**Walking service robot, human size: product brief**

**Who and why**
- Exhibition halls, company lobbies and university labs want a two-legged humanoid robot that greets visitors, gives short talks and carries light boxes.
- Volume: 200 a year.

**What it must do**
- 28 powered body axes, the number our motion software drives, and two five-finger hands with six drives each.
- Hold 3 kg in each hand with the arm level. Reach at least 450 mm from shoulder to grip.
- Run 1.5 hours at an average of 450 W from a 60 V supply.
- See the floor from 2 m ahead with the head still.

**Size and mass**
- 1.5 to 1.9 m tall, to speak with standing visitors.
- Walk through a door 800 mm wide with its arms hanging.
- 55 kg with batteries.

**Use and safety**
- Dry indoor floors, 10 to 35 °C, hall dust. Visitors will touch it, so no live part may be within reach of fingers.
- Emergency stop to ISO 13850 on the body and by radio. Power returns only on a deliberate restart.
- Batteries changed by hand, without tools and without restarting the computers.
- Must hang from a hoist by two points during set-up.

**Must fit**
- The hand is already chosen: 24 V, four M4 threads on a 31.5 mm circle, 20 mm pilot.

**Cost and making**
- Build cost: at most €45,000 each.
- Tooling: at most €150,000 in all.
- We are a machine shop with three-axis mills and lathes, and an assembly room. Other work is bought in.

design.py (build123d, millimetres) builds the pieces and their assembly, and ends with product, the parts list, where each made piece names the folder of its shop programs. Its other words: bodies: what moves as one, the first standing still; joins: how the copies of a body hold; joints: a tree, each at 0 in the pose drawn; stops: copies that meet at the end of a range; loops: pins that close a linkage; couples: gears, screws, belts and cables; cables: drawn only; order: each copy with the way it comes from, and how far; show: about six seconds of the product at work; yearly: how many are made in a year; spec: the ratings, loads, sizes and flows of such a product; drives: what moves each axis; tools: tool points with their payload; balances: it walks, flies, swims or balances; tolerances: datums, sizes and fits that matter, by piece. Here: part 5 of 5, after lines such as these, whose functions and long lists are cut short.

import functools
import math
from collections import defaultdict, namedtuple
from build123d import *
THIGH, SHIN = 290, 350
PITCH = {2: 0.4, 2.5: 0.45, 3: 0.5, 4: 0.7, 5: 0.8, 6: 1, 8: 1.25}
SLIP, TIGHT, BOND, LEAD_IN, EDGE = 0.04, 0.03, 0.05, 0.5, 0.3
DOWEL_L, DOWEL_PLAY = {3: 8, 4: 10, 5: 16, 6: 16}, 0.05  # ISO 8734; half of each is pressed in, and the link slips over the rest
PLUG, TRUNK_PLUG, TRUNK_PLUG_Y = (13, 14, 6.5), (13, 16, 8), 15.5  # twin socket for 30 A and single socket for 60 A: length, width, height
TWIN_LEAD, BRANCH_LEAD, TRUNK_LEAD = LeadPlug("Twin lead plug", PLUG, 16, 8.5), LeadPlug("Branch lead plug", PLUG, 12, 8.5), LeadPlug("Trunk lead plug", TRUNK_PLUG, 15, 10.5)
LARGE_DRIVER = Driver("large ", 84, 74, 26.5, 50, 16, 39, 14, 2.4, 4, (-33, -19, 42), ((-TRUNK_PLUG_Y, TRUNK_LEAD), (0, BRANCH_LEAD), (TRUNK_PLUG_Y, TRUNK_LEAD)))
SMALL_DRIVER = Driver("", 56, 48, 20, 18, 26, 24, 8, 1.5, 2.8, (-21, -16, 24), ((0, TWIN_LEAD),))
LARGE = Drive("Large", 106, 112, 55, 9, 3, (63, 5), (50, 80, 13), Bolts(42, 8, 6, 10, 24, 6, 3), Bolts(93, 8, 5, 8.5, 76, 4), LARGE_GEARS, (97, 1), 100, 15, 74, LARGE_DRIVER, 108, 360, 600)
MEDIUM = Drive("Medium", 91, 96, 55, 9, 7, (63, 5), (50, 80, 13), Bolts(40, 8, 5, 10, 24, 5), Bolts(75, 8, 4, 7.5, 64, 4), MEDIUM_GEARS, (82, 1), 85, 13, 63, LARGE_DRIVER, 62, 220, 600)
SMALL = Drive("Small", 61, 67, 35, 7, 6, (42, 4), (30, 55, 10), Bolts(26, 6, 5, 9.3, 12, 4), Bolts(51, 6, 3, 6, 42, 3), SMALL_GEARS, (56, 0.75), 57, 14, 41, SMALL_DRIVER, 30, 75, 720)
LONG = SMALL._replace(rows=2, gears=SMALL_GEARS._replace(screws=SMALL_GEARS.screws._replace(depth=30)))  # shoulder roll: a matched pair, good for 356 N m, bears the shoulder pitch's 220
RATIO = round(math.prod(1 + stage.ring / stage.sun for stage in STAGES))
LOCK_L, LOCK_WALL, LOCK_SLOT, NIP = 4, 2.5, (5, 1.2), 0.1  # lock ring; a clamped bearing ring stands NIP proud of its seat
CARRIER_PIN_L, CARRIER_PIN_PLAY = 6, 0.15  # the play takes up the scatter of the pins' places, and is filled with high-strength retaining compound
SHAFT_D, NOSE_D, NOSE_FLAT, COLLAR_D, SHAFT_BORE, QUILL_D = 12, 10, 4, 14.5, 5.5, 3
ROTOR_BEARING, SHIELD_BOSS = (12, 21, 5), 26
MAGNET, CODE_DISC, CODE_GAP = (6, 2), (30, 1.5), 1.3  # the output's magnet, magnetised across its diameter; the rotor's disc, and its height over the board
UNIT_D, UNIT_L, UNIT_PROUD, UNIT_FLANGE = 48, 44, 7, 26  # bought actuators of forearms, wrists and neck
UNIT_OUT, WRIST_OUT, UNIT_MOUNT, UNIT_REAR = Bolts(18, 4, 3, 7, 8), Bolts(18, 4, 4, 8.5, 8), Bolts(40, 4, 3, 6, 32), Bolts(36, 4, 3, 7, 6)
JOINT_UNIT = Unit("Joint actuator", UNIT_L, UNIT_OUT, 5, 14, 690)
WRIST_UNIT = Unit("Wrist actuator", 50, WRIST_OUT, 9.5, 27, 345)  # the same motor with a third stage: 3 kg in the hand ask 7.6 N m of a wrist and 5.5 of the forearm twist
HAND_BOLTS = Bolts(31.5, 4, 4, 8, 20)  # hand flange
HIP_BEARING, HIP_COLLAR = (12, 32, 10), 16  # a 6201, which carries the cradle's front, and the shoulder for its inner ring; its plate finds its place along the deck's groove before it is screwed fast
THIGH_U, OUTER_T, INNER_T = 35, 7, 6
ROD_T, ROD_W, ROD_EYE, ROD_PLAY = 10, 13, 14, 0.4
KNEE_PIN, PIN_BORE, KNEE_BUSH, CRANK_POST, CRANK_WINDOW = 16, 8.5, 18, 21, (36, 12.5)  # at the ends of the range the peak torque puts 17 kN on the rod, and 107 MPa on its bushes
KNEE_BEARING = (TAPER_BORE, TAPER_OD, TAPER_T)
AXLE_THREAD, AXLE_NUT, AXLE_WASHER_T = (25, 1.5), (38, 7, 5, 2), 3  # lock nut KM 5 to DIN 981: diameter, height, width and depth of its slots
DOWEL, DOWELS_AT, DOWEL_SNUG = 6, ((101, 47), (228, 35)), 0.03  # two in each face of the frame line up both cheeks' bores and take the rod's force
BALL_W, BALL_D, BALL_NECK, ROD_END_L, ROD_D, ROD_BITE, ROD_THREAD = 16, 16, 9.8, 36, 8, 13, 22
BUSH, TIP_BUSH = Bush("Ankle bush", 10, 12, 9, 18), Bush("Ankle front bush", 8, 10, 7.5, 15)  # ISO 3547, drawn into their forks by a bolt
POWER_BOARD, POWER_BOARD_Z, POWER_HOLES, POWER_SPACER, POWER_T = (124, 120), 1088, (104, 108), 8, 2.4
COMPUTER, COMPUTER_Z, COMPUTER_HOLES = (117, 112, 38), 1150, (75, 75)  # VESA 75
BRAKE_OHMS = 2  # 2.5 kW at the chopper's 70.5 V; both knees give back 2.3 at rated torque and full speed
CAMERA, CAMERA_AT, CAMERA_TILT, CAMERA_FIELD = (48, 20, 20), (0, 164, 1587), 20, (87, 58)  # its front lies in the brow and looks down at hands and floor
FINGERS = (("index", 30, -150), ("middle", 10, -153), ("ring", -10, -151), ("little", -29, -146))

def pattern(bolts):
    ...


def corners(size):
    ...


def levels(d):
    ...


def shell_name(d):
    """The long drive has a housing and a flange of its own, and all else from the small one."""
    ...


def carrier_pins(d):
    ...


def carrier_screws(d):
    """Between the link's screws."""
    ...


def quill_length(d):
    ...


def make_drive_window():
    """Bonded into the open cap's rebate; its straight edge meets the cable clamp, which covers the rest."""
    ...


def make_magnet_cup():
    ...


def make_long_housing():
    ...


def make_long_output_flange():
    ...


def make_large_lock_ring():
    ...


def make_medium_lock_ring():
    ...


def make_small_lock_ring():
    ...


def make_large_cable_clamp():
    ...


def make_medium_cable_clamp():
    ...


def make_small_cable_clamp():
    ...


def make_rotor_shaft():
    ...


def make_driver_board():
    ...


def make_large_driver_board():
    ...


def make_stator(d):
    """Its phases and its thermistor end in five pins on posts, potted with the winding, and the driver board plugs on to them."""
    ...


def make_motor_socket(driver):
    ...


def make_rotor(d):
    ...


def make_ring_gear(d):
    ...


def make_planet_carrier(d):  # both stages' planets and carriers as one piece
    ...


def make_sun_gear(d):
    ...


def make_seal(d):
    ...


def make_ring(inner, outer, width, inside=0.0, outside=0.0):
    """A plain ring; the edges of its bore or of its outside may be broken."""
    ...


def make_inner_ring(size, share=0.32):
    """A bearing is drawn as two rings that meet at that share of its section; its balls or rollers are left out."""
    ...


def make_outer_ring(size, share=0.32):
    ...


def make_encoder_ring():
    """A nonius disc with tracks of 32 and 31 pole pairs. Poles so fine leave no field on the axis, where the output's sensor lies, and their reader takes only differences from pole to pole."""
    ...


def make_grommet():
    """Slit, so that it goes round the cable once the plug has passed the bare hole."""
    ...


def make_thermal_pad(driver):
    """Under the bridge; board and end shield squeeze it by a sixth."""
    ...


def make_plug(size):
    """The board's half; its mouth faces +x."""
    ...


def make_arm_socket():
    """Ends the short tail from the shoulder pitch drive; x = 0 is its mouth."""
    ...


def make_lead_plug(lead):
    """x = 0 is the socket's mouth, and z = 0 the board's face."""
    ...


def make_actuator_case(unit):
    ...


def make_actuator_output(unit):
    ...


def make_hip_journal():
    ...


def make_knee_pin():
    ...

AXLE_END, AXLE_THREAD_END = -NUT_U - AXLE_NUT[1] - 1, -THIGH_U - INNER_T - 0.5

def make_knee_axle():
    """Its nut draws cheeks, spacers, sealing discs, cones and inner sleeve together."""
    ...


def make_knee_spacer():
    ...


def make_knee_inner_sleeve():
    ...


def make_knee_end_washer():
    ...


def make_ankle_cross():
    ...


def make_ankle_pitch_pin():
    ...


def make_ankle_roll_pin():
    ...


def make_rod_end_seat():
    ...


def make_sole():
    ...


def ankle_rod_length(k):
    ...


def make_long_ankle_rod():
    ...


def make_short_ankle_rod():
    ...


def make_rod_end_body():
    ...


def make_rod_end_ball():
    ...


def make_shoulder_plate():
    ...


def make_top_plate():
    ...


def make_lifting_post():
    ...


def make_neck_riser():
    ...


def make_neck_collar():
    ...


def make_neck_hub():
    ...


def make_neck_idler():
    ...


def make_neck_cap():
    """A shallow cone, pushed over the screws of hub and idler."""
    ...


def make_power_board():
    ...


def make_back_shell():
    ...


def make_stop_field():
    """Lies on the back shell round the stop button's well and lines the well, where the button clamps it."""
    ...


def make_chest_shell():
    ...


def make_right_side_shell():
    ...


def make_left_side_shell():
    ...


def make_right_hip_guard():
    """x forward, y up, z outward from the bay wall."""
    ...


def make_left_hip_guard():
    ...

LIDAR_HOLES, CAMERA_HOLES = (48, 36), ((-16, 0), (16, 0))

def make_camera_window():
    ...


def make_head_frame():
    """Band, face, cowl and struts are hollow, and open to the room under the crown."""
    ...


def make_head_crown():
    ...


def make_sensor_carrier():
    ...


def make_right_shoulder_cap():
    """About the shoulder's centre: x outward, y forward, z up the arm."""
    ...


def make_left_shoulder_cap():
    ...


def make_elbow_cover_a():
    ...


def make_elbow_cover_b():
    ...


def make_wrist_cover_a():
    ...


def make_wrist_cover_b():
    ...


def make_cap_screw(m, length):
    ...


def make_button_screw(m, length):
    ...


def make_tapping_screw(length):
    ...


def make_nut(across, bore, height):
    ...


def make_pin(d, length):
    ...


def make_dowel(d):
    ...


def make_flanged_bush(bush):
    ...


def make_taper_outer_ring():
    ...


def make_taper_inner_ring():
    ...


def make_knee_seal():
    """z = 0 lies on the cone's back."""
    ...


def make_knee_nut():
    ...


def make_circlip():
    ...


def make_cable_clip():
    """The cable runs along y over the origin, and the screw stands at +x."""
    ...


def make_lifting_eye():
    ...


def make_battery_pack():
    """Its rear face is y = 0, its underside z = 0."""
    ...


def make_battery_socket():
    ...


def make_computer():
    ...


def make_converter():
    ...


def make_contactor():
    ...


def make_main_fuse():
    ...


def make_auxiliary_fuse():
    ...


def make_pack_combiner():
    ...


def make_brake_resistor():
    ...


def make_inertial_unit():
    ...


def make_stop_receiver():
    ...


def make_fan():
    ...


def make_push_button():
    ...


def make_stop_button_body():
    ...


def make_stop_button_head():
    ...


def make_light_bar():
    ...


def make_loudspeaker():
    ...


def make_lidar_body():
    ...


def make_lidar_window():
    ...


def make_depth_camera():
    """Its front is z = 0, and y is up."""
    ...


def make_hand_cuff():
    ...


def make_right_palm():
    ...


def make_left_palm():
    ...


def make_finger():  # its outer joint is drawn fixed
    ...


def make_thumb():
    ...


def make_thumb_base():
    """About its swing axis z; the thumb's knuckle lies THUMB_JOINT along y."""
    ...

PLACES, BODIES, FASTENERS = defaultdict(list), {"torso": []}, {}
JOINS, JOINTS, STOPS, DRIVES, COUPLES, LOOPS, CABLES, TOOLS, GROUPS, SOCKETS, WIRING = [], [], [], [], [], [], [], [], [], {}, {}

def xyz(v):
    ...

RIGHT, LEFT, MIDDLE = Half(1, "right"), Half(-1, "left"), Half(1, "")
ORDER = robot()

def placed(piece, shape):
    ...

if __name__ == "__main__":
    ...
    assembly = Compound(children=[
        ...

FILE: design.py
        *placed("Shoulder plate", make_shoulder_plate()),  # Shoulder plate
        *placed("Top plate", make_top_plate()),  # Top plate
        *placed("Neck riser", make_neck_riser()),  # Neck riser
        *placed("Neck collar", make_neck_collar()),  # Neck collar
        *placed("Neck hub", make_neck_hub()),  # Neck hub
        *placed("Large lock ring", make_large_lock_ring()),  # Large lock ring
        *placed("Medium lock ring", make_medium_lock_ring()),  # Medium lock ring
        *placed("Small lock ring", make_small_lock_ring()),  # Small lock ring
        *placed("Large cable clamp", make_large_cable_clamp()),  # Large cable clamp
        *placed("Medium cable clamp", make_medium_cable_clamp()),  # Medium cable clamp
        *placed("Small cable clamp", make_small_cable_clamp()),  # Small cable clamp
        *placed("Rod end seat", make_rod_end_seat()),  # Rod end seat
        *placed("Camera window", make_camera_window()),  # Camera window
        *placed("Neck idler", make_neck_idler()),  # Neck idler
        *placed("Neck cap", make_neck_cap()),  # Neck cap
        *placed("Sensor carrier", make_sensor_carrier()),  # Sensor carrier
        *placed("Rotor shaft", make_rotor_shaft()),  # Rotor shaft
        *placed("Hip journal", make_hip_journal()),  # Hip journal
        *placed("Knee axle", make_knee_axle()),  # Knee axle
        *placed("Ankle cross", make_ankle_cross()),  # Ankle cross
        *placed("Ankle pitch pin", make_ankle_pitch_pin()),  # Ankle pitch pin
        *placed("Ankle roll pin", make_ankle_roll_pin()),  # Ankle roll pin
        *placed("Knee pin", make_knee_pin()),  # Knee pin
        *placed("Knee spacer", make_knee_spacer()),  # Knee spacer
        *placed("Knee inner sleeve", make_knee_inner_sleeve()),  # Knee inner sleeve
        *placed("Knee end washer", make_knee_end_washer()),  # Knee end washer
        *placed("Lifting post", make_lifting_post()),  # Lifting post
        *placed("Long ankle rod", make_long_ankle_rod()),  # Long ankle rod
        *placed("Short ankle rod", make_short_ankle_rod()),  # Short ankle rod
        *placed("Back shell", make_back_shell()),  # Back shell
        *placed("Chest shell", make_chest_shell()),  # Chest shell
        *placed("Left side shell", make_left_side_shell()),  # Left side shell
        *placed("Right side shell", make_right_side_shell()),  # Right side shell
        *placed("Head crown", make_head_crown()),  # Head crown
        *placed("Head frame", make_head_frame()),  # Head frame
        *placed("Left shoulder cap", make_left_shoulder_cap()),  # Left shoulder cap
        *placed("Right shoulder cap", make_right_shoulder_cap()),  # Right shoulder cap
        *placed("Elbow cover A", make_elbow_cover_a()),  # Elbow cover A
        *placed("Elbow cover B", make_elbow_cover_b()),  # Elbow cover B
        *placed("Wrist cover A", make_wrist_cover_a()),  # Wrist cover A
        *placed("Wrist cover B", make_wrist_cover_b()),  # Wrist cover B
        *placed("Left hip guard", make_left_hip_guard()),  # Left hip guard
        *placed("Right hip guard", make_right_hip_guard()),  # Right hip guard
        *placed("Stop field", make_stop_field()),  # Stop field
        *placed("Sole", make_sole()),  # Sole
        *placed("Driver board", make_driver_board()),  # Driver board
        *placed("Large driver board", make_large_driver_board()),  # Large driver board
        *placed("Power board", make_power_board()),  # Power board
        *placed("Long housing", make_long_housing()),  # Long housing
        *placed("Long output flange", make_long_output_flange()),  # Long output flange
        *placed("Magnet cup", make_magnet_cup()),  # Magnet cup
        *placed("Drive window", make_drive_window()),  # Drive window
        *placed("Large stator", make_stator(LARGE)),  # Large stator
        *placed("Large rotor", make_rotor(LARGE)),  # Large rotor
        *placed("Large ring gear", make_ring_gear(LARGE)),  # Large ring gear
        *placed("Large planet carrier", make_planet_carrier(LARGE)),  # Large planet carrier
        *placed("Large sun gear", make_sun_gear(LARGE)),  # Large sun gear
        *placed("Large crossed roller bearing outer ring", make_outer_ring(LARGE.bearing, 0.48)),  # Large crossed roller bearing outer ring
        *placed("Large crossed roller bearing inner ring", make_inner_ring(LARGE.bearing, 0.48)),  # Large crossed roller bearing inner ring
        *placed("Large output seal", make_seal(LARGE)),  # Large output seal
        *placed("Medium stator", make_stator(MEDIUM)),  # Medium stator
        *placed("Medium rotor", make_rotor(MEDIUM)),  # Medium rotor
        *placed("Medium ring gear", make_ring_gear(MEDIUM)),  # Medium ring gear
        *placed("Medium planet carrier", make_planet_carrier(MEDIUM)),  # Medium planet carrier
        *placed("Medium sun gear", make_sun_gear(MEDIUM)),  # Medium sun gear
        *placed("Medium crossed roller bearing outer ring", make_outer_ring(MEDIUM.bearing, 0.48)),  # Medium crossed roller bearing outer ring
        *placed("Medium crossed roller bearing inner ring", make_inner_ring(MEDIUM.bearing, 0.48)),  # Medium crossed roller bearing inner ring
        *placed("Medium output seal", make_seal(MEDIUM)),  # Medium output seal
        *placed("Small stator", make_stator(SMALL)),  # Small stator

        *placed("Small rotor", make_rotor(SMALL)),  # Small rotor
        *placed("Small ring gear", make_ring_gear(SMALL)),  # Small ring gear
        *placed("Small planet carrier", make_planet_carrier(SMALL)),  # Small planet carrier
        *placed("Small sun gear", make_sun_gear(SMALL)),  # Small sun gear
        *placed("Small crossed roller bearing outer ring", make_outer_ring(SMALL.bearing, 0.48)),  # Small crossed roller bearing outer ring
        *placed("Small crossed roller bearing inner ring", make_inner_ring(SMALL.bearing, 0.48)),  # Small crossed roller bearing inner ring
        *placed("Small output seal", make_seal(SMALL)),  # Small output seal
        *placed("Rotor bearing outer ring", make_outer_ring(ROTOR_BEARING)),  # Rotor bearing outer ring
        *placed("Rotor bearing inner ring", make_inner_ring(ROTOR_BEARING)),  # Rotor bearing inner ring
        *placed("Hip bearing outer ring", make_outer_ring(HIP_BEARING)),  # Hip bearing outer ring
        *placed("Hip bearing inner ring", make_inner_ring(HIP_BEARING)),  # Hip bearing inner ring
        *placed("Knee bearing outer ring", make_taper_outer_ring()),  # Knee bearing outer ring
        *placed("Knee bearing inner ring", make_taper_inner_ring()),  # Knee bearing inner ring
        *placed("Knee bearing seal", make_knee_seal()),  # Knee bearing seal
        *placed("Knee axle nut, thread lock", make_knee_nut()),  # Knee axle nut, thread lock
        *placed("Dowel", make_pin(DOWEL, 2 * INNER_T)),  # Dowel
        *placed("Dowel 3x8", make_dowel(3)),  # Dowel 3x8
        *placed("Dowel 4x10", make_dowel(4)),  # Dowel 4x10
        *placed("Dowel 5x16", make_dowel(5)),  # Dowel 5x16
        *placed("Dowel 6x16", make_dowel(6)),  # Dowel 6x16
        *placed("Large encoder quill", make_pin(QUILL_D, quill_length(LARGE))),  # Large encoder quill
        *placed("Medium encoder quill", make_pin(QUILL_D, quill_length(MEDIUM))),  # Medium encoder quill
        *placed("Small encoder quill", make_pin(QUILL_D, quill_length(SMALL))),  # Small encoder quill
        *placed("Output encoder magnet", make_pin(*MAGNET)),  # Output encoder magnet
        *placed("Jam nut", make_nut(13, ROD_D, 4)),  # Jam nut
        *placed("Motor encoder ring", make_encoder_ring()),  # Motor encoder ring
        *placed("Thermal pad", make_thermal_pad(SMALL_DRIVER)),  # Thermal pad
        *placed("Large thermal pad", make_thermal_pad(LARGE_DRIVER)),  # Large thermal pad
        *placed("Motor socket", make_motor_socket(SMALL_DRIVER)),  # Motor socket
        *placed("Large motor socket", make_motor_socket(LARGE_DRIVER)),  # Large motor socket
        *placed("Drive plug", make_plug(PLUG)),  # Drive plug
        *placed("Trunk plug", make_plug(TRUNK_PLUG)),  # Trunk plug
        *placed("Twin lead plug", make_lead_plug(TWIN_LEAD)),  # Twin lead plug
        *placed("Branch lead plug", make_lead_plug(BRANCH_LEAD)),  # Branch lead plug
        *placed("Trunk lead plug", make_lead_plug(TRUNK_LEAD)),  # Trunk lead plug
        *placed("Arm socket", make_arm_socket()),  # Arm socket
        *placed("Joint actuator case", make_actuator_case(JOINT_UNIT)),  # Joint actuator case
        *placed("Wrist actuator case", make_actuator_case(WRIST_UNIT)),  # Wrist actuator case
        *placed("Joint actuator output", make_actuator_output(JOINT_UNIT)),  # Joint actuator output
        *placed("Wrist actuator output", make_actuator_output(WRIST_UNIT)),  # Wrist actuator output
        *placed("Knee bush", make_ring(KNEE_PIN, KNEE_BUSH, ROD_T, 0.2, EDGE)),  # Knee bush
        *placed("Circlip", make_circlip()),  # Circlip
        *placed("Cable clip", make_cable_clip()),  # Cable clip
        *placed("Ankle bush", make_flanged_bush(BUSH)),  # Ankle bush
        *placed("Ankle front bush", make_flanged_bush(TIP_BUSH)),  # Ankle front bush
        *placed("Rod end body", make_rod_end_body()),  # Rod end body
        *placed("Rod end ball", make_rod_end_ball()),  # Rod end ball
        *placed("Hand cuff", make_hand_cuff()),  # Hand cuff
        *placed("Left palm", make_left_palm()),  # Left palm
        *placed("Right palm", make_right_palm()),  # Right palm
        *placed("Finger", make_finger()),  # Finger
        *placed("Thumb", make_thumb()),  # Thumb
        *placed("Thumb base", make_thumb_base()),  # Thumb base
        *placed("Battery pack", make_battery_pack()),  # Battery pack
        *placed("Battery socket", make_battery_socket()),  # Battery socket
        *placed("Motion computer", make_computer()),  # Motion computer
        *placed("Vision computer", make_computer()),  # Vision computer
        *placed("Converter", make_converter()),  # Converter
        *placed("Contactor", make_contactor()),  # Contactor
        *placed("Main fuse", make_main_fuse()),  # Main fuse
        *placed("Auxiliary fuse", make_auxiliary_fuse()),  # Auxiliary fuse
        *placed("Pack combiner", make_pack_combiner()),  # Pack combiner
        *placed("Brake resistor", make_brake_resistor()),  # Brake resistor
        *placed("Main button", make_push_button()),  # Main button
        *placed("Inertial unit", make_inertial_unit()),  # Inertial unit
        *placed("Stop receiver", make_stop_receiver()),  # Stop receiver
        *placed("Grommet", make_grommet()),  # Grommet
        *placed("Board spacer", make_ring(3.2, 6, POWER_SPACER)),  # Board spacer
        *placed("Fan", make_fan()),  # Fan
        *placed("Push button", make_push_button()),  # Push button
        *placed("Panel nut", make_nut(18, 16, 3)),  # Panel nut
        *placed("Emergency stop button body", make_stop_button_body()),  # Emergency stop button body
        *placed("Emergency stop button head", make_stop_button_head()),  # Emergency stop button head
        *placed("Light bar", make_light_bar()),  # Light bar
        *placed("Loudspeaker", make_loudspeaker()),  # Loudspeaker
        *placed("Lifting eye", make_lifting_eye()),  # Lifting eye
        *placed("Lidar body", make_lidar_body()),  # Lidar body
        *placed("Lidar window", make_lidar_window()),  # Lidar window
        *placed("Depth camera", make_depth_camera()),  # Depth camera
        *placed("Button screw M2.5x20, thread lock", make_button_screw(2.5, 20)),  # Button screw M2.5x20, thread lock
        *placed("Button screw M3x20, thread lock", make_button_screw(3, 20)),  # Button screw M3x20, thread lock
        *placed("Button screw M3x8, thread lock", make_button_screw(3, 8)),  # Button screw M3x8, thread lock
        *placed("Cap screw M2x6, thread lock", make_cap_screw(2, 6)),  # Cap screw M2x6, thread lock
        *placed("Cap screw M3x10, nylon patch", make_cap_screw(3, 10)),  # Cap screw M3x10, nylon patch
        *placed("Cap screw M3x10, thread lock", make_cap_screw(3, 10)),  # Cap screw M3x10, thread lock
        *placed("Cap screw M3x12, nylon patch", make_cap_screw(3, 12)),  # Cap screw M3x12, nylon patch
        *placed("Cap screw M3x12, thread lock", make_cap_screw(3, 12)),  # Cap screw M3x12, thread lock
        *placed("Cap screw M3x16, thread lock", make_cap_screw(3, 16)),  # Cap screw M3x16, thread lock
        *placed("Cap screw M3x18, thread lock", make_cap_screw(3, 18)),  # Cap screw M3x18, thread lock
        *placed("Cap screw M3x20, thread lock", make_cap_screw(3, 20)),  # Cap screw M3x20, thread lock
        *placed("Cap screw M3x30, thread lock", make_cap_screw(3, 30)),  # Cap screw M3x30, thread lock
        *placed("Cap screw M3x35, thread lock", make_cap_screw(3, 35)),  # Cap screw M3x35, thread lock
        *placed("Cap screw M3x6, thread lock", make_cap_screw(3, 6)),  # Cap screw M3x6, thread lock
        *placed("Cap screw M3x8, nylon patch", make_cap_screw(3, 8)),  # Cap screw M3x8, nylon patch
        *placed("Cap screw M3x8, thread lock", make_cap_screw(3, 8)),  # Cap screw M3x8, thread lock
        *placed("Cap screw M4x10, thread lock", make_cap_screw(4, 10)),  # Cap screw M4x10, thread lock
        *placed("Cap screw M4x12, thread lock", make_cap_screw(4, 12)),  # Cap screw M4x12, thread lock
        *placed("Cap screw M4x14, thread lock", make_cap_screw(4, 14)),  # Cap screw M4x14, thread lock
        *placed("Cap screw M4x20, thread lock", make_cap_screw(4, 20)),  # Cap screw M4x20, thread lock
        *placed("Cap screw M4x25, thread lock", make_cap_screw(4, 25)),  # Cap screw M4x25, thread lock
        *placed("Cap screw M5x10, thread lock", make_cap_screw(5, 10)),  # Cap screw M5x10, thread lock
        *placed("Cap screw M5x14, thread lock", make_cap_screw(5, 14)),  # Cap screw M5x14, thread lock
        *placed("Cap screw M5x16, thread lock", make_cap_screw(5, 16)),  # Cap screw M5x16, thread lock
        *placed("Cap screw M5x20, thread lock", make_cap_screw(5, 20)),  # Cap screw M5x20, thread lock
        *placed("Cap screw M5x80, thread lock", make_cap_screw(5, 80)),  # Cap screw M5x80, thread lock
        *placed("Cap screw M6x12, thread lock", make_cap_screw(6, 12)),  # Cap screw M6x12, thread lock
        *placed("Cap screw M6x16, thread lock", make_cap_screw(6, 16)),  # Cap screw M6x16, thread lock
        *placed("Cap screw M6x18, thread lock", make_cap_screw(6, 18)),  # Cap screw M6x18, thread lock
        *placed("Cap screw M8x30, thread lock", make_cap_screw(8, 30)),  # Cap screw M8x30, thread lock
        *placed("Tapping screw 2.9x13", make_tapping_screw(13)),  # Tapping screw 2.9x13
        *placed("Tapping screw 2.9x16", make_tapping_screw(16)),  # Tapping screw 2.9x16
    ])

BLACK, SILVER, ANODISED = "#1b1c1e paint", "#c6c9cd paint", "#1d1e21 anodised"


def made(material, finish, *names):
    return {name: {"folder": name.lower().replace(" ", "_"), "material": material, "finish": finish} for name in names}


def handed(*names):
    return [f"{side} {name}" for name in names for side in ("Left", "Right")]


def bought(name, material, finish, grams, threads=()):
    return {"bought": name, "material": material, "finish": finish, "grams": grams, **({"threads": list(threads)} if threads else {})}


def tapped_in(points, m, z0, z1, male=False, pitch=None):
    return [{"male": male, "d": m, "pitch": pitch or PITCH[m], "from": xyz((*p, z0)), "to": xyz((*p, z1))} for p in points]


def rings(name, kind):
    return {f"{name} {ring} ring": {"bought": kind} for ring in ("outer", "inner")}


def drive_parts(d, torque, peak, static, grams):
    z, g, size = levels(d), d.gears, " x ".join(map(str, d.bearing))
    motor = f"frameless torque motor {d.stator} x {d.stack}, 60 V, {torque} N m, {peak} N m peak, with thermistor and terminal pins"
    gears = f"planetary reducer set {g.d} x {g.length}, two stages, {RATIO} to 1, four output planets of module {g.modules[1]}, {d.rated} N m, {d.peak} N m peak"
    crossed = f"crossed roller bearing {size}, {static} kN"
    parts = (("stator", motor, "laminated silicon steel and copper", "copper"), ("rotor", motor, "steel with neodymium magnets", "nickel"),
             ("ring gear", gears, "alloy steel", "steel"), ("planet carrier", gears, "alloy steel", "steel"), ("sun gear", gears, "alloy steel", "steel"),
             ("crossed roller bearing outer ring", crossed, "bearing steel", "ground steel"), ("crossed roller bearing inner ring", crossed, "bearing steel", "ground steel"),
             ("output seal", f"rotary lip seal G {d.flange} x {d.seal[0]} x {d.seal[1]}", "rubber NBR", "black rubber"),
             ("encoder quill", f"ground shaft {QUILL_D} h6 x {quill_length(d)}, non-magnetic", "stainless steel 304", "stainless steel"))
    pieces = {**made("aluminium 7075-T6", ANODISED, *(f"{d.name} {p}" for p in ("housing", "output flange", "lock ring"))),
              **made("aluminium 6061-T6", ANODISED, *(f"{d.name} {p}" for p in ("end shield", "drive cap"))), **made("PA12", BLACK, f"{d.name} cable clamp"),
              **{f"{d.name} {piece}": bought(*rest, weight) for (piece, *rest), weight in zip(parts, grams)}}
    pieces[f"{d.name} planet carrier"]["threads"] = tapped_in(carrier_screws(d), g.screws.m, z.gear + g.hub - NIP, z.gear - g.plate)
    pieces[f"{d.name} housing"]["threads"] = tapped_in([(0, 0)], d.lock[0], z.stack, z.motor + 1, False, d.lock[1])
    pieces[f"{d.name} lock ring"]["threads"] = tapped_in([(0, 0)], d.lock[0], 0, -LOCK_L, True, d.lock[1])
    return pieces


def actuator_parts(unit, ratio, grams):
    name = f"joint actuator {UNIT_D} x {unit.length}, planetary {ratio} to 1, {unit.rated} N m, {unit.peak} N m peak, with driver, absolute encoder and switched bus terminator, 60 V"
    threads = tapped_in(pattern(UNIT_MOUNT), 3, -UNIT_PROUD, -UNIT_PROUD - UNIT_MOUNT.depth) + tapped_in(pattern(UNIT_REAR), 3, -unit.length, UNIT_REAR.depth - unit.length)
    return {f"{unit.name} case": bought(name, "aluminium", ANODISED, grams, threads),
            f"{unit.name} output": bought(name, "steel", "steel", 50, tapped_in(pattern(unit.out), unit.out.m, 0, -unit.out.depth))}


HAND, LINED = "five-finger hand, six screw actuators with encoders, bus terminator, 24 V", "mild steel strip with sintered bronze and PTFE lining"
ROD_END, STOP, SCANNER = "female rod end M8, wide ball 16, tilts 22 degrees, 10 kN", "emergency stop button 16 mm, 30 mm head, twist release, 2 NC, with guard ring", "lidar 360 degrees, 65 x 65 x 65, 12 V 6.5 W"
PIECES = {
    **drive_parts(LARGE, 2.4, 8, 20.9, (470, 190, 260, 420, 7, 157, 113, 4, 3)),
    **drive_parts(MEDIUM, 1.4, 4.9, 20.9, (332, 135, 205, 280, 6, 157, 113, 4, 2.7)),
    **drive_parts(SMALL, 0.68, 1.7, 8.36, (135, 62, 70, 105, 5, 71, 49, 2, 2.4)),
    **made("aluminium 7075-T6", ANODISED, *handed("hip plate", "thigh frame", "outer cheek", "inner cheek", "wrist knuckle"), "Pelvis deck", "Hip cradle", "Cradle cheek", "Hip front plate", "Hip yaw bracket",
           "Knee rod", "Shin", "Ankle crank", "Ankle yoke", "Foot", "Shoulder spacer", "Shoulder bracket", "Upper arm yoke", "Elbow bracket", "Forearm bracket", "Wrist bracket", "Neck bracket"),
    **made("aluminium 7075-T6", "#77797c paint", "Hand bracket"),
    **made("aluminium 6061-T6", ANODISED, *handed("bay wall"), "Open drive cap", "Bay bulkhead", "Bay shelf", "Rear spine plate", "Front spine plate", "Chest shelf", "Shoulder plate", "Top plate",
           "Neck riser", "Neck collar", "Neck hub"),
    **made("acetal (POM)", "black plastic", "Neck idler", "Neck cap"),
    **made("aluminium 5052-H32", "aluminium", "Sensor carrier"),
    **made("alloy steel 42CrMo4", "blackened steel", "Rotor shaft", "Hip journal", "Knee axle", "Ankle cross", "Ankle pitch pin", "Ankle roll pin", "Knee crank", "Knee pin", "Rod end seat"),
    **made("acrylic", "clear", "Camera window"),
    **made("aluminium 7075-T6", ANODISED, "Knee spacer"), **made("stainless steel 303", "stainless steel", "Knee inner sleeve", "Knee end washer", "Lifting post"),
    **made("steel C45", "blackened steel", "Long ankle rod", "Short ankle rod"),
    **made("PC-ABS V0", SILVER, "Back shell", "Chest shell"), **made("PC-ABS V0", BLACK, *handed("side shell"), "Head crown"),
    **made("PA12", SILVER, "Head frame", *handed("shoulder cap"), "Elbow cover A", "Elbow cover B", "Wrist cover A", "Wrist cover B"),
    **made("PA12", "#3a3b3e paint", *handed("hip guard")),
    **made("PA12", "#f5c400 paint", "Stop field"),
    **made("rubber NR", "black rubber", "Sole"),
    **made("FR4", "green", "Driver board", "Large driver board", "Power board"),
    **made("aluminium 7075-T6", ANODISED, "Long housing", "Long output flange"), **made("aluminium 6061-T6", "aluminium", "Magnet cup"), **made("PC", "clear", "Drive window"),
    **FASTENERS, **rings("Rotor bearing", "BEARING 6801"), **rings("Hip bearing", "BEARING 6201"),
    **{f"Knee bearing {ring} ring": bought("taper roller bearing 32005, 25 x 47 x 15", "bearing steel 100Cr6", "ground steel", g) for ring, g in (("outer", 36), ("inner", 74))},
    "Knee bearing seal": bought("Nilos ring 32005 XAV, steel sealing disc for a taper roller bearing", "zinc-plated steel", "zinc-plated steel", 3.7),
    "Knee axle nut, thread lock": bought("slotted lock nut KM 5, M25 x 1.5, 38 x 7, DIN 981", "steel", "blackened steel", 28, tapped_in([(0, 0)], AXLE_THREAD[0], 0, AXLE_NUT[1], False, AXLE_THREAD[1])),
    "Dowel": {"bought": f"ISO2338 {DOWEL}x{2 * INNER_T}"}, "Jam nut": {"bought": "ISO4035 M8"},
    **{f"Dowel {d}x{length}": bought(f"hardened dowel pin {d} m6 x {length}, steel, ISO 8734", "hardened steel, 60 HRC", "ground steel", round(0.00617 * d * d * length, 2)) for d, length in DOWEL_L.items()},
    "Motor encoder ring": bought("magnetic nonius encoder disc 30, 32 and 31 pole pairs, on a hub, bore 12", "stainless steel", "nickel", 7),
    "Output encoder magnet": bought("encoder magnet, disc 6 x 2, neodymium N35SH, diametrically magnetised", "neodymium", "nickel", 0.42),
    "Thermal pad": bought("soft thermal pad 24 x 5 x 3, 6 W/mK, tacky", "silicone", "#6f8fb8 rubber", 1),
    "Large thermal pad": bought("soft thermal pad 42 x 14 x 3, 6 W/mK, tacky", "silicone", "#6f8fb8 rubber", 4),
    "Motor socket": bought("bottom-entry board connector, three 1.5 mm contacts of 20 A and two for signals", "PPS-GF40", "black plastic", 1),
    "Large motor socket": bought("bottom-entry board connector, three 2.4 mm contacts of 35 A (80 A for 5 s) and two for signals", "PPS-GF40", "black plastic", 3),
    "Drive plug": bought("keyed twin connector, power and four pins of 5 A, 30 A", "PA6", "#d98a1c plastic", 4),
    "Trunk plug": bought("keyed connector, power and four pins of 5 A, 60 A (120 A for 5 s)", "PA6", "#d98a1c plastic", 5),
    TWIN_LEAD.name: bought("keyed cable connector, power and four pins of 5 A, 30 A, overmoulded on two leads", "PA6 and TPU", "black plastic", 5),
    BRANCH_LEAD.name: bought("keyed cable connector, power and four pins of 5 A, 30 A, overmoulded on one lead", "PA6 and TPU", "black plastic", 4),
    TRUNK_LEAD.name: bought("keyed cable connector, power and four pins of 5 A, 60 A (120 A for 5 s), overmoulded on one lead", "PA6 and TPU", "black plastic", 7),
    "Arm socket": bought("keyed cable socket with two bushed fixing ears, power and four pins of 5 A, 30 A, overmoulded on one lead", "PA6 and TPU", "black plastic", 6),
    **actuator_parts(JOINT_UNIT, 36, 220), **actuator_parts(WRIST_UNIT, 72, 260),
    "Knee bush": bought("wrapped composite bush 16 x 18 x 10, ISO 3547, 40 kN static", LINED, "tin-plated steel", 4),
    "Circlip": {**bought("external circlip 16 x 1, DIN 471", "spring steel", "blackened steel", 0.7), "flexible": True},
    "Cable clip": {**bought("nylon P-clip 7 mm, 10 wide, M4, black", "pa6", "black plastic", 0.7), "flexible": True},
    **{b.name: bought(f"flanged composite bush {b.bore} x {b.d} x {b.length}, flange {b.flange}", LINED, "tin-plated steel", grams) for b, grams in ((BUSH, 3.4), (TIP_BUSH, 2.3))},
    "Rod end body": bought(ROD_END, "steel", "blackened steel", 30, tapped_in([(0, 0)], ROD_D, -ROD_END_L, 16 - ROD_END_L)),
    "Rod end ball": bought(ROD_END, "bearing steel", "chrome", 12),
    "Hand cuff": bought(HAND, "aluminium", "#2c2d30 paint", 130, tapped_in(pattern(HAND_BOLTS), 4, 0, -HAND_BOLTS.depth)),
    **{name: bought(HAND, "PC-ABS over aluminium", "#a4a7ab plastic", 310) for name in handed("palm")},
    "Finger": bought(HAND, "aluminium and rubber", "#74787e plastic", 18), "Thumb": bought(HAND, "aluminium and rubber", "#8d9096 plastic", 22), "Thumb base": bought(HAND, "aluminium", "#8d9096 plastic", 14),
    "Battery pack": bought("lithium battery pack 60 V 6 Ah, 360 Wh, with protection, thermistor and latch", "PC-ABS V0", "#2b2927 plastic", 2700),
    "Battery socket": bought("blade socket for the battery pack, 60 A", "PA6-GF30 V0", "black plastic", 25),
    "Motion computer": bought("fanless computer for motion control, 4 CAN FD ports, stop input, 12 V 28 W, VESA 75", "aluminium", "dark grey paint", 560, tapped_in(corners(COMPUTER_HOLES), 4, 0, 8)),
    "Vision computer": bought("computer for speech and vision, 12 V 25 W, VESA 75", "aluminium", "dark grey paint", 560, tapped_in(corners(COMPUTER_HOLES), 4, 0, 8)),
    "Converter": bought("DC converter 60 V to 24 V 4 A and 12 V 10 A", "aluminium", "aluminium", 240),
    "Contactor": bought("DC contactor 100 A with a mirror contact, coil 12 V", "PBT-GF30 V0", "black plastic", 150),
    "Main fuse": bought("fuse 80 A 80 V in its holder", "PBT-GF30 V0", "black plastic", 35),
    "Auxiliary fuse": bought("fuse 7.5 A 80 V in its holder", "PBT-GF30 V0", "black plastic", 18),
    "Pack combiner": bought("dual ideal diode module, 100 V, 2 x 60 A", "aluminium", "black paint", 55),
    "Brake resistor": bought(f"braking resistor {BRAKE_OHMS} ohm in an aluminium case, 1 kJ a pulse, with a thermal switch that opens at 120 C", "aluminium", "aluminium", 90),
    "Inertial unit": bought("inertial sensor, six axes, USB", "aluminium", "orange paint", 25),
    "Stop receiver": bought("radio stop receiver with two relay contacts, 12 V, with aerial", "ABS", "black plastic", 25),
    "Grommet": bought("slit rubber grommet for a 16 mm hole, bore 9", "rubber NBR", "black rubber", 0.9),
    "Board spacer": bought("spacer sleeve 3.2 x 6 x 8", "aluminium", "aluminium", 0.5),
    "Fan": bought("axial fan 40 x 40 x 10, 12 V 1 W, 11 m3/h", "PBT-GF30", "black plastic", 14),
    "Main button": bought("latching anti-vandal button 16 mm, short body, 24 V 3 A", "stainless steel", "#3f8f74 paint", 14, tapped_in([(0, 0)], 16, 0, -15, True, 1)),
    "Push button": bought("momentary anti-vandal button 16 mm, black, short body, 24 V 3 A", "stainless steel", "#232326 paint", 14, tapped_in([(0, 0)], 16, 0, -15, True, 1)),
    "Panel nut": bought("panel nut M16 x 1", "brass", "nickel", 2, tapped_in([(0, 0)], 16, 0, 3, False, 1)),
    "Emergency stop button body": bought(STOP, "PA6", "black plastic", 18, tapped_in([(0, 0)], 16, 0, -10, True, 1)),
    "Emergency stop button head": bought(STOP, "PA6", "red plastic", 6),
    "Light bar": bought("LED light bar 104 x 12, 12 V 1 W", "acrylic", "#8fe3ea plastic", 12),
    "Loudspeaker": bought("flat speech loudspeaker 40 mm, neodymium, 4 ohm, 3 W", "steel", "black plastic", 12),
    "Lifting eye": bought("eye bolt M6, ring 21, 75 kg", "stainless steel", "stainless steel", 12, tapped_in([(0, 0)], 6, 0, -10, True)),
    "Lidar body": bought(SCANNER, "aluminium", "aluminium", 240, tapped_in(corners(LIDAR_HOLES), 3, 0, -6)),
    "Lidar window": bought(SCANNER, "PC", "#0f2a22 plastic", 25),
    "Depth camera": bought("depth camera 48 x 20 x 20, field 87 x 58 degrees, with microphones, USB", "aluminium", "black paint", 45,
                           [{"male": False, "d": 3, "pitch": PITCH[3], "from": [x, -CAMERA[1] / 2, -CAMERA[2] / 2], "to": [x, 6 - CAMERA[1] / 2, -CAMERA[2] / 2]} for x, _ in CAMERA_HOLES]),
}
for k, name in enumerate(("Long ankle rod", "Short ankle rod")):
    PIECES[name]["threads"] = tapped_in([(0, 0)], ROD_D, 0, ROD_THREAD, True) + tapped_in([(0, 0)], ROD_D, ankle_rod_length(k), ankle_rod_length(k) - ROD_THREAD, True)
PIECES["Knee axle"]["threads"] = tapped_in([(0, 0)], AXLE_THREAD[0], AXLE_END, AXLE_THREAD_END, True, AXLE_THREAD[1])


def pin_positions(d):
    """The carrier's four pins enter the flange at once, so their holes are reamed in one set-up and held close."""
    level, r = levels(d).gear + d.gears.hub + CARRIER_PIN_L / 2, (d.gears.pin + CARRIER_PIN_PLAY) / 2
    return {f"{shell_name(d)} output flange": {"features": [{"at": xyz((x + r, y, level)), "position": 0.02} for x, y in carrier_pins(d)]}}


def in_line(side, *bores):
    """The knee axle passes both cheeks, so their bores and the dowels between them are held close: (places, diameter, height on the right)."""
    return {"features": [{"at": xyz((x + d / 2, y, side * z)), "size": "H7", "position": 0.03} for spots, d, z in bores for x, y in spots]}


KNEE_FITS = {"thigh frame": [(DOWELS_AT, DOWEL, way * (THIGH_U - INNER_T / 2)) for way in (-1, 1)],
             "outer cheek": [(DOWELS_AT, DOWEL + DOWEL_SNUG, OUTER_T / 2), ([(THIGH, 0)], KNEE_BEARING[0], OUTER_T / 2)],
             "inner cheek": [(DOWELS_AT, DOWEL + DOWEL_PLAY, -INNER_T / 2), ([(THIGH, 0)], KNEE_BEARING[0], -INNER_T / 2)]}
TOLERANCES = {**pin_positions(LARGE), **pin_positions(MEDIUM), **pin_positions(SMALL), **pin_positions(LONG),
              **{name: in_line(side, *bores) for piece, bores in KNEE_FITS.items() for name, side in zip(handed(piece), (-1, 1))}}


def both(**moves):
    return {f"{side} {joint.replace('_', ' ')}": angle for side in ("left", "right") for joint, angle in moves.items()}


def grip(side, angle):
    return {**{f"{side} {name} finger": angle for name, *_ in FINGERS}, f"{side} thumb swing": angle}


def stride(side, lift):
    return {f"{side} hip pitch": 32 * lift, f"{side} knee": 48 * lift, f"{side} ankle pitch": 16 * lift, f"{side} hip roll": 5 * lift, f"{side} hip yaw": -10 * lift, f"{side} ankle roll": 5 * lift}


SHOW = [
    {"move": {"right shoulder pitch": 70, "right shoulder roll": 35, "right arm twist": 30, "right elbow": 58, "right forearm twist": -70, "neck yaw": -30}, "seconds": 1.2},
    {"move": {"right arm twist": -10, "right wrist pitch": 30, "neck yaw": 30}, "seconds": 0.7},
    {"move": {**both(shoulder_pitch=50, shoulder_roll=6, arm_twist=0, elbow=30, forearm_twist=0, wrist_pitch=10, wrist_roll=15), "neck yaw": 0, "neck pitch": -20}, "seconds": 1},
    {"move": {**grip("left", 55), **grip("right", 55)}, "seconds": 0.5},
    {"move": {**stride("left", 1), "neck pitch": 0}, "seconds": 0.6},
    {"move": stride("left", 0), "seconds": 0.5},
    {"move": stride("right", 1), "seconds": 0.6},
    {"move": stride("right", 0), "seconds": 0.5},
    {"move": {**both(shoulder_pitch=0, shoulder_roll=0, elbow=0, wrist_pitch=0, wrist_roll=0), **grip("left", 0), **grip("right", 0)}, "seconds": 1},
]

product = {
    "name": "Full-size bipedal humanoid robot", "yearly": 200, "balances": True,
    "pieces": PIECES, "bodies": BODIES, "joins": JOINS, "joints": JOINTS, "stops": STOPS, "loops": LOOPS, "couples": COUPLES, "drives": DRIVES, "tools": TOOLS, "cables": CABLES, "order": ORDER, "show": SHOW, "tolerances": TOLERANCES,
    "spec": {"grams": 55000, "volts": 60, "watts": 450, "run_hours": 1.5},
}
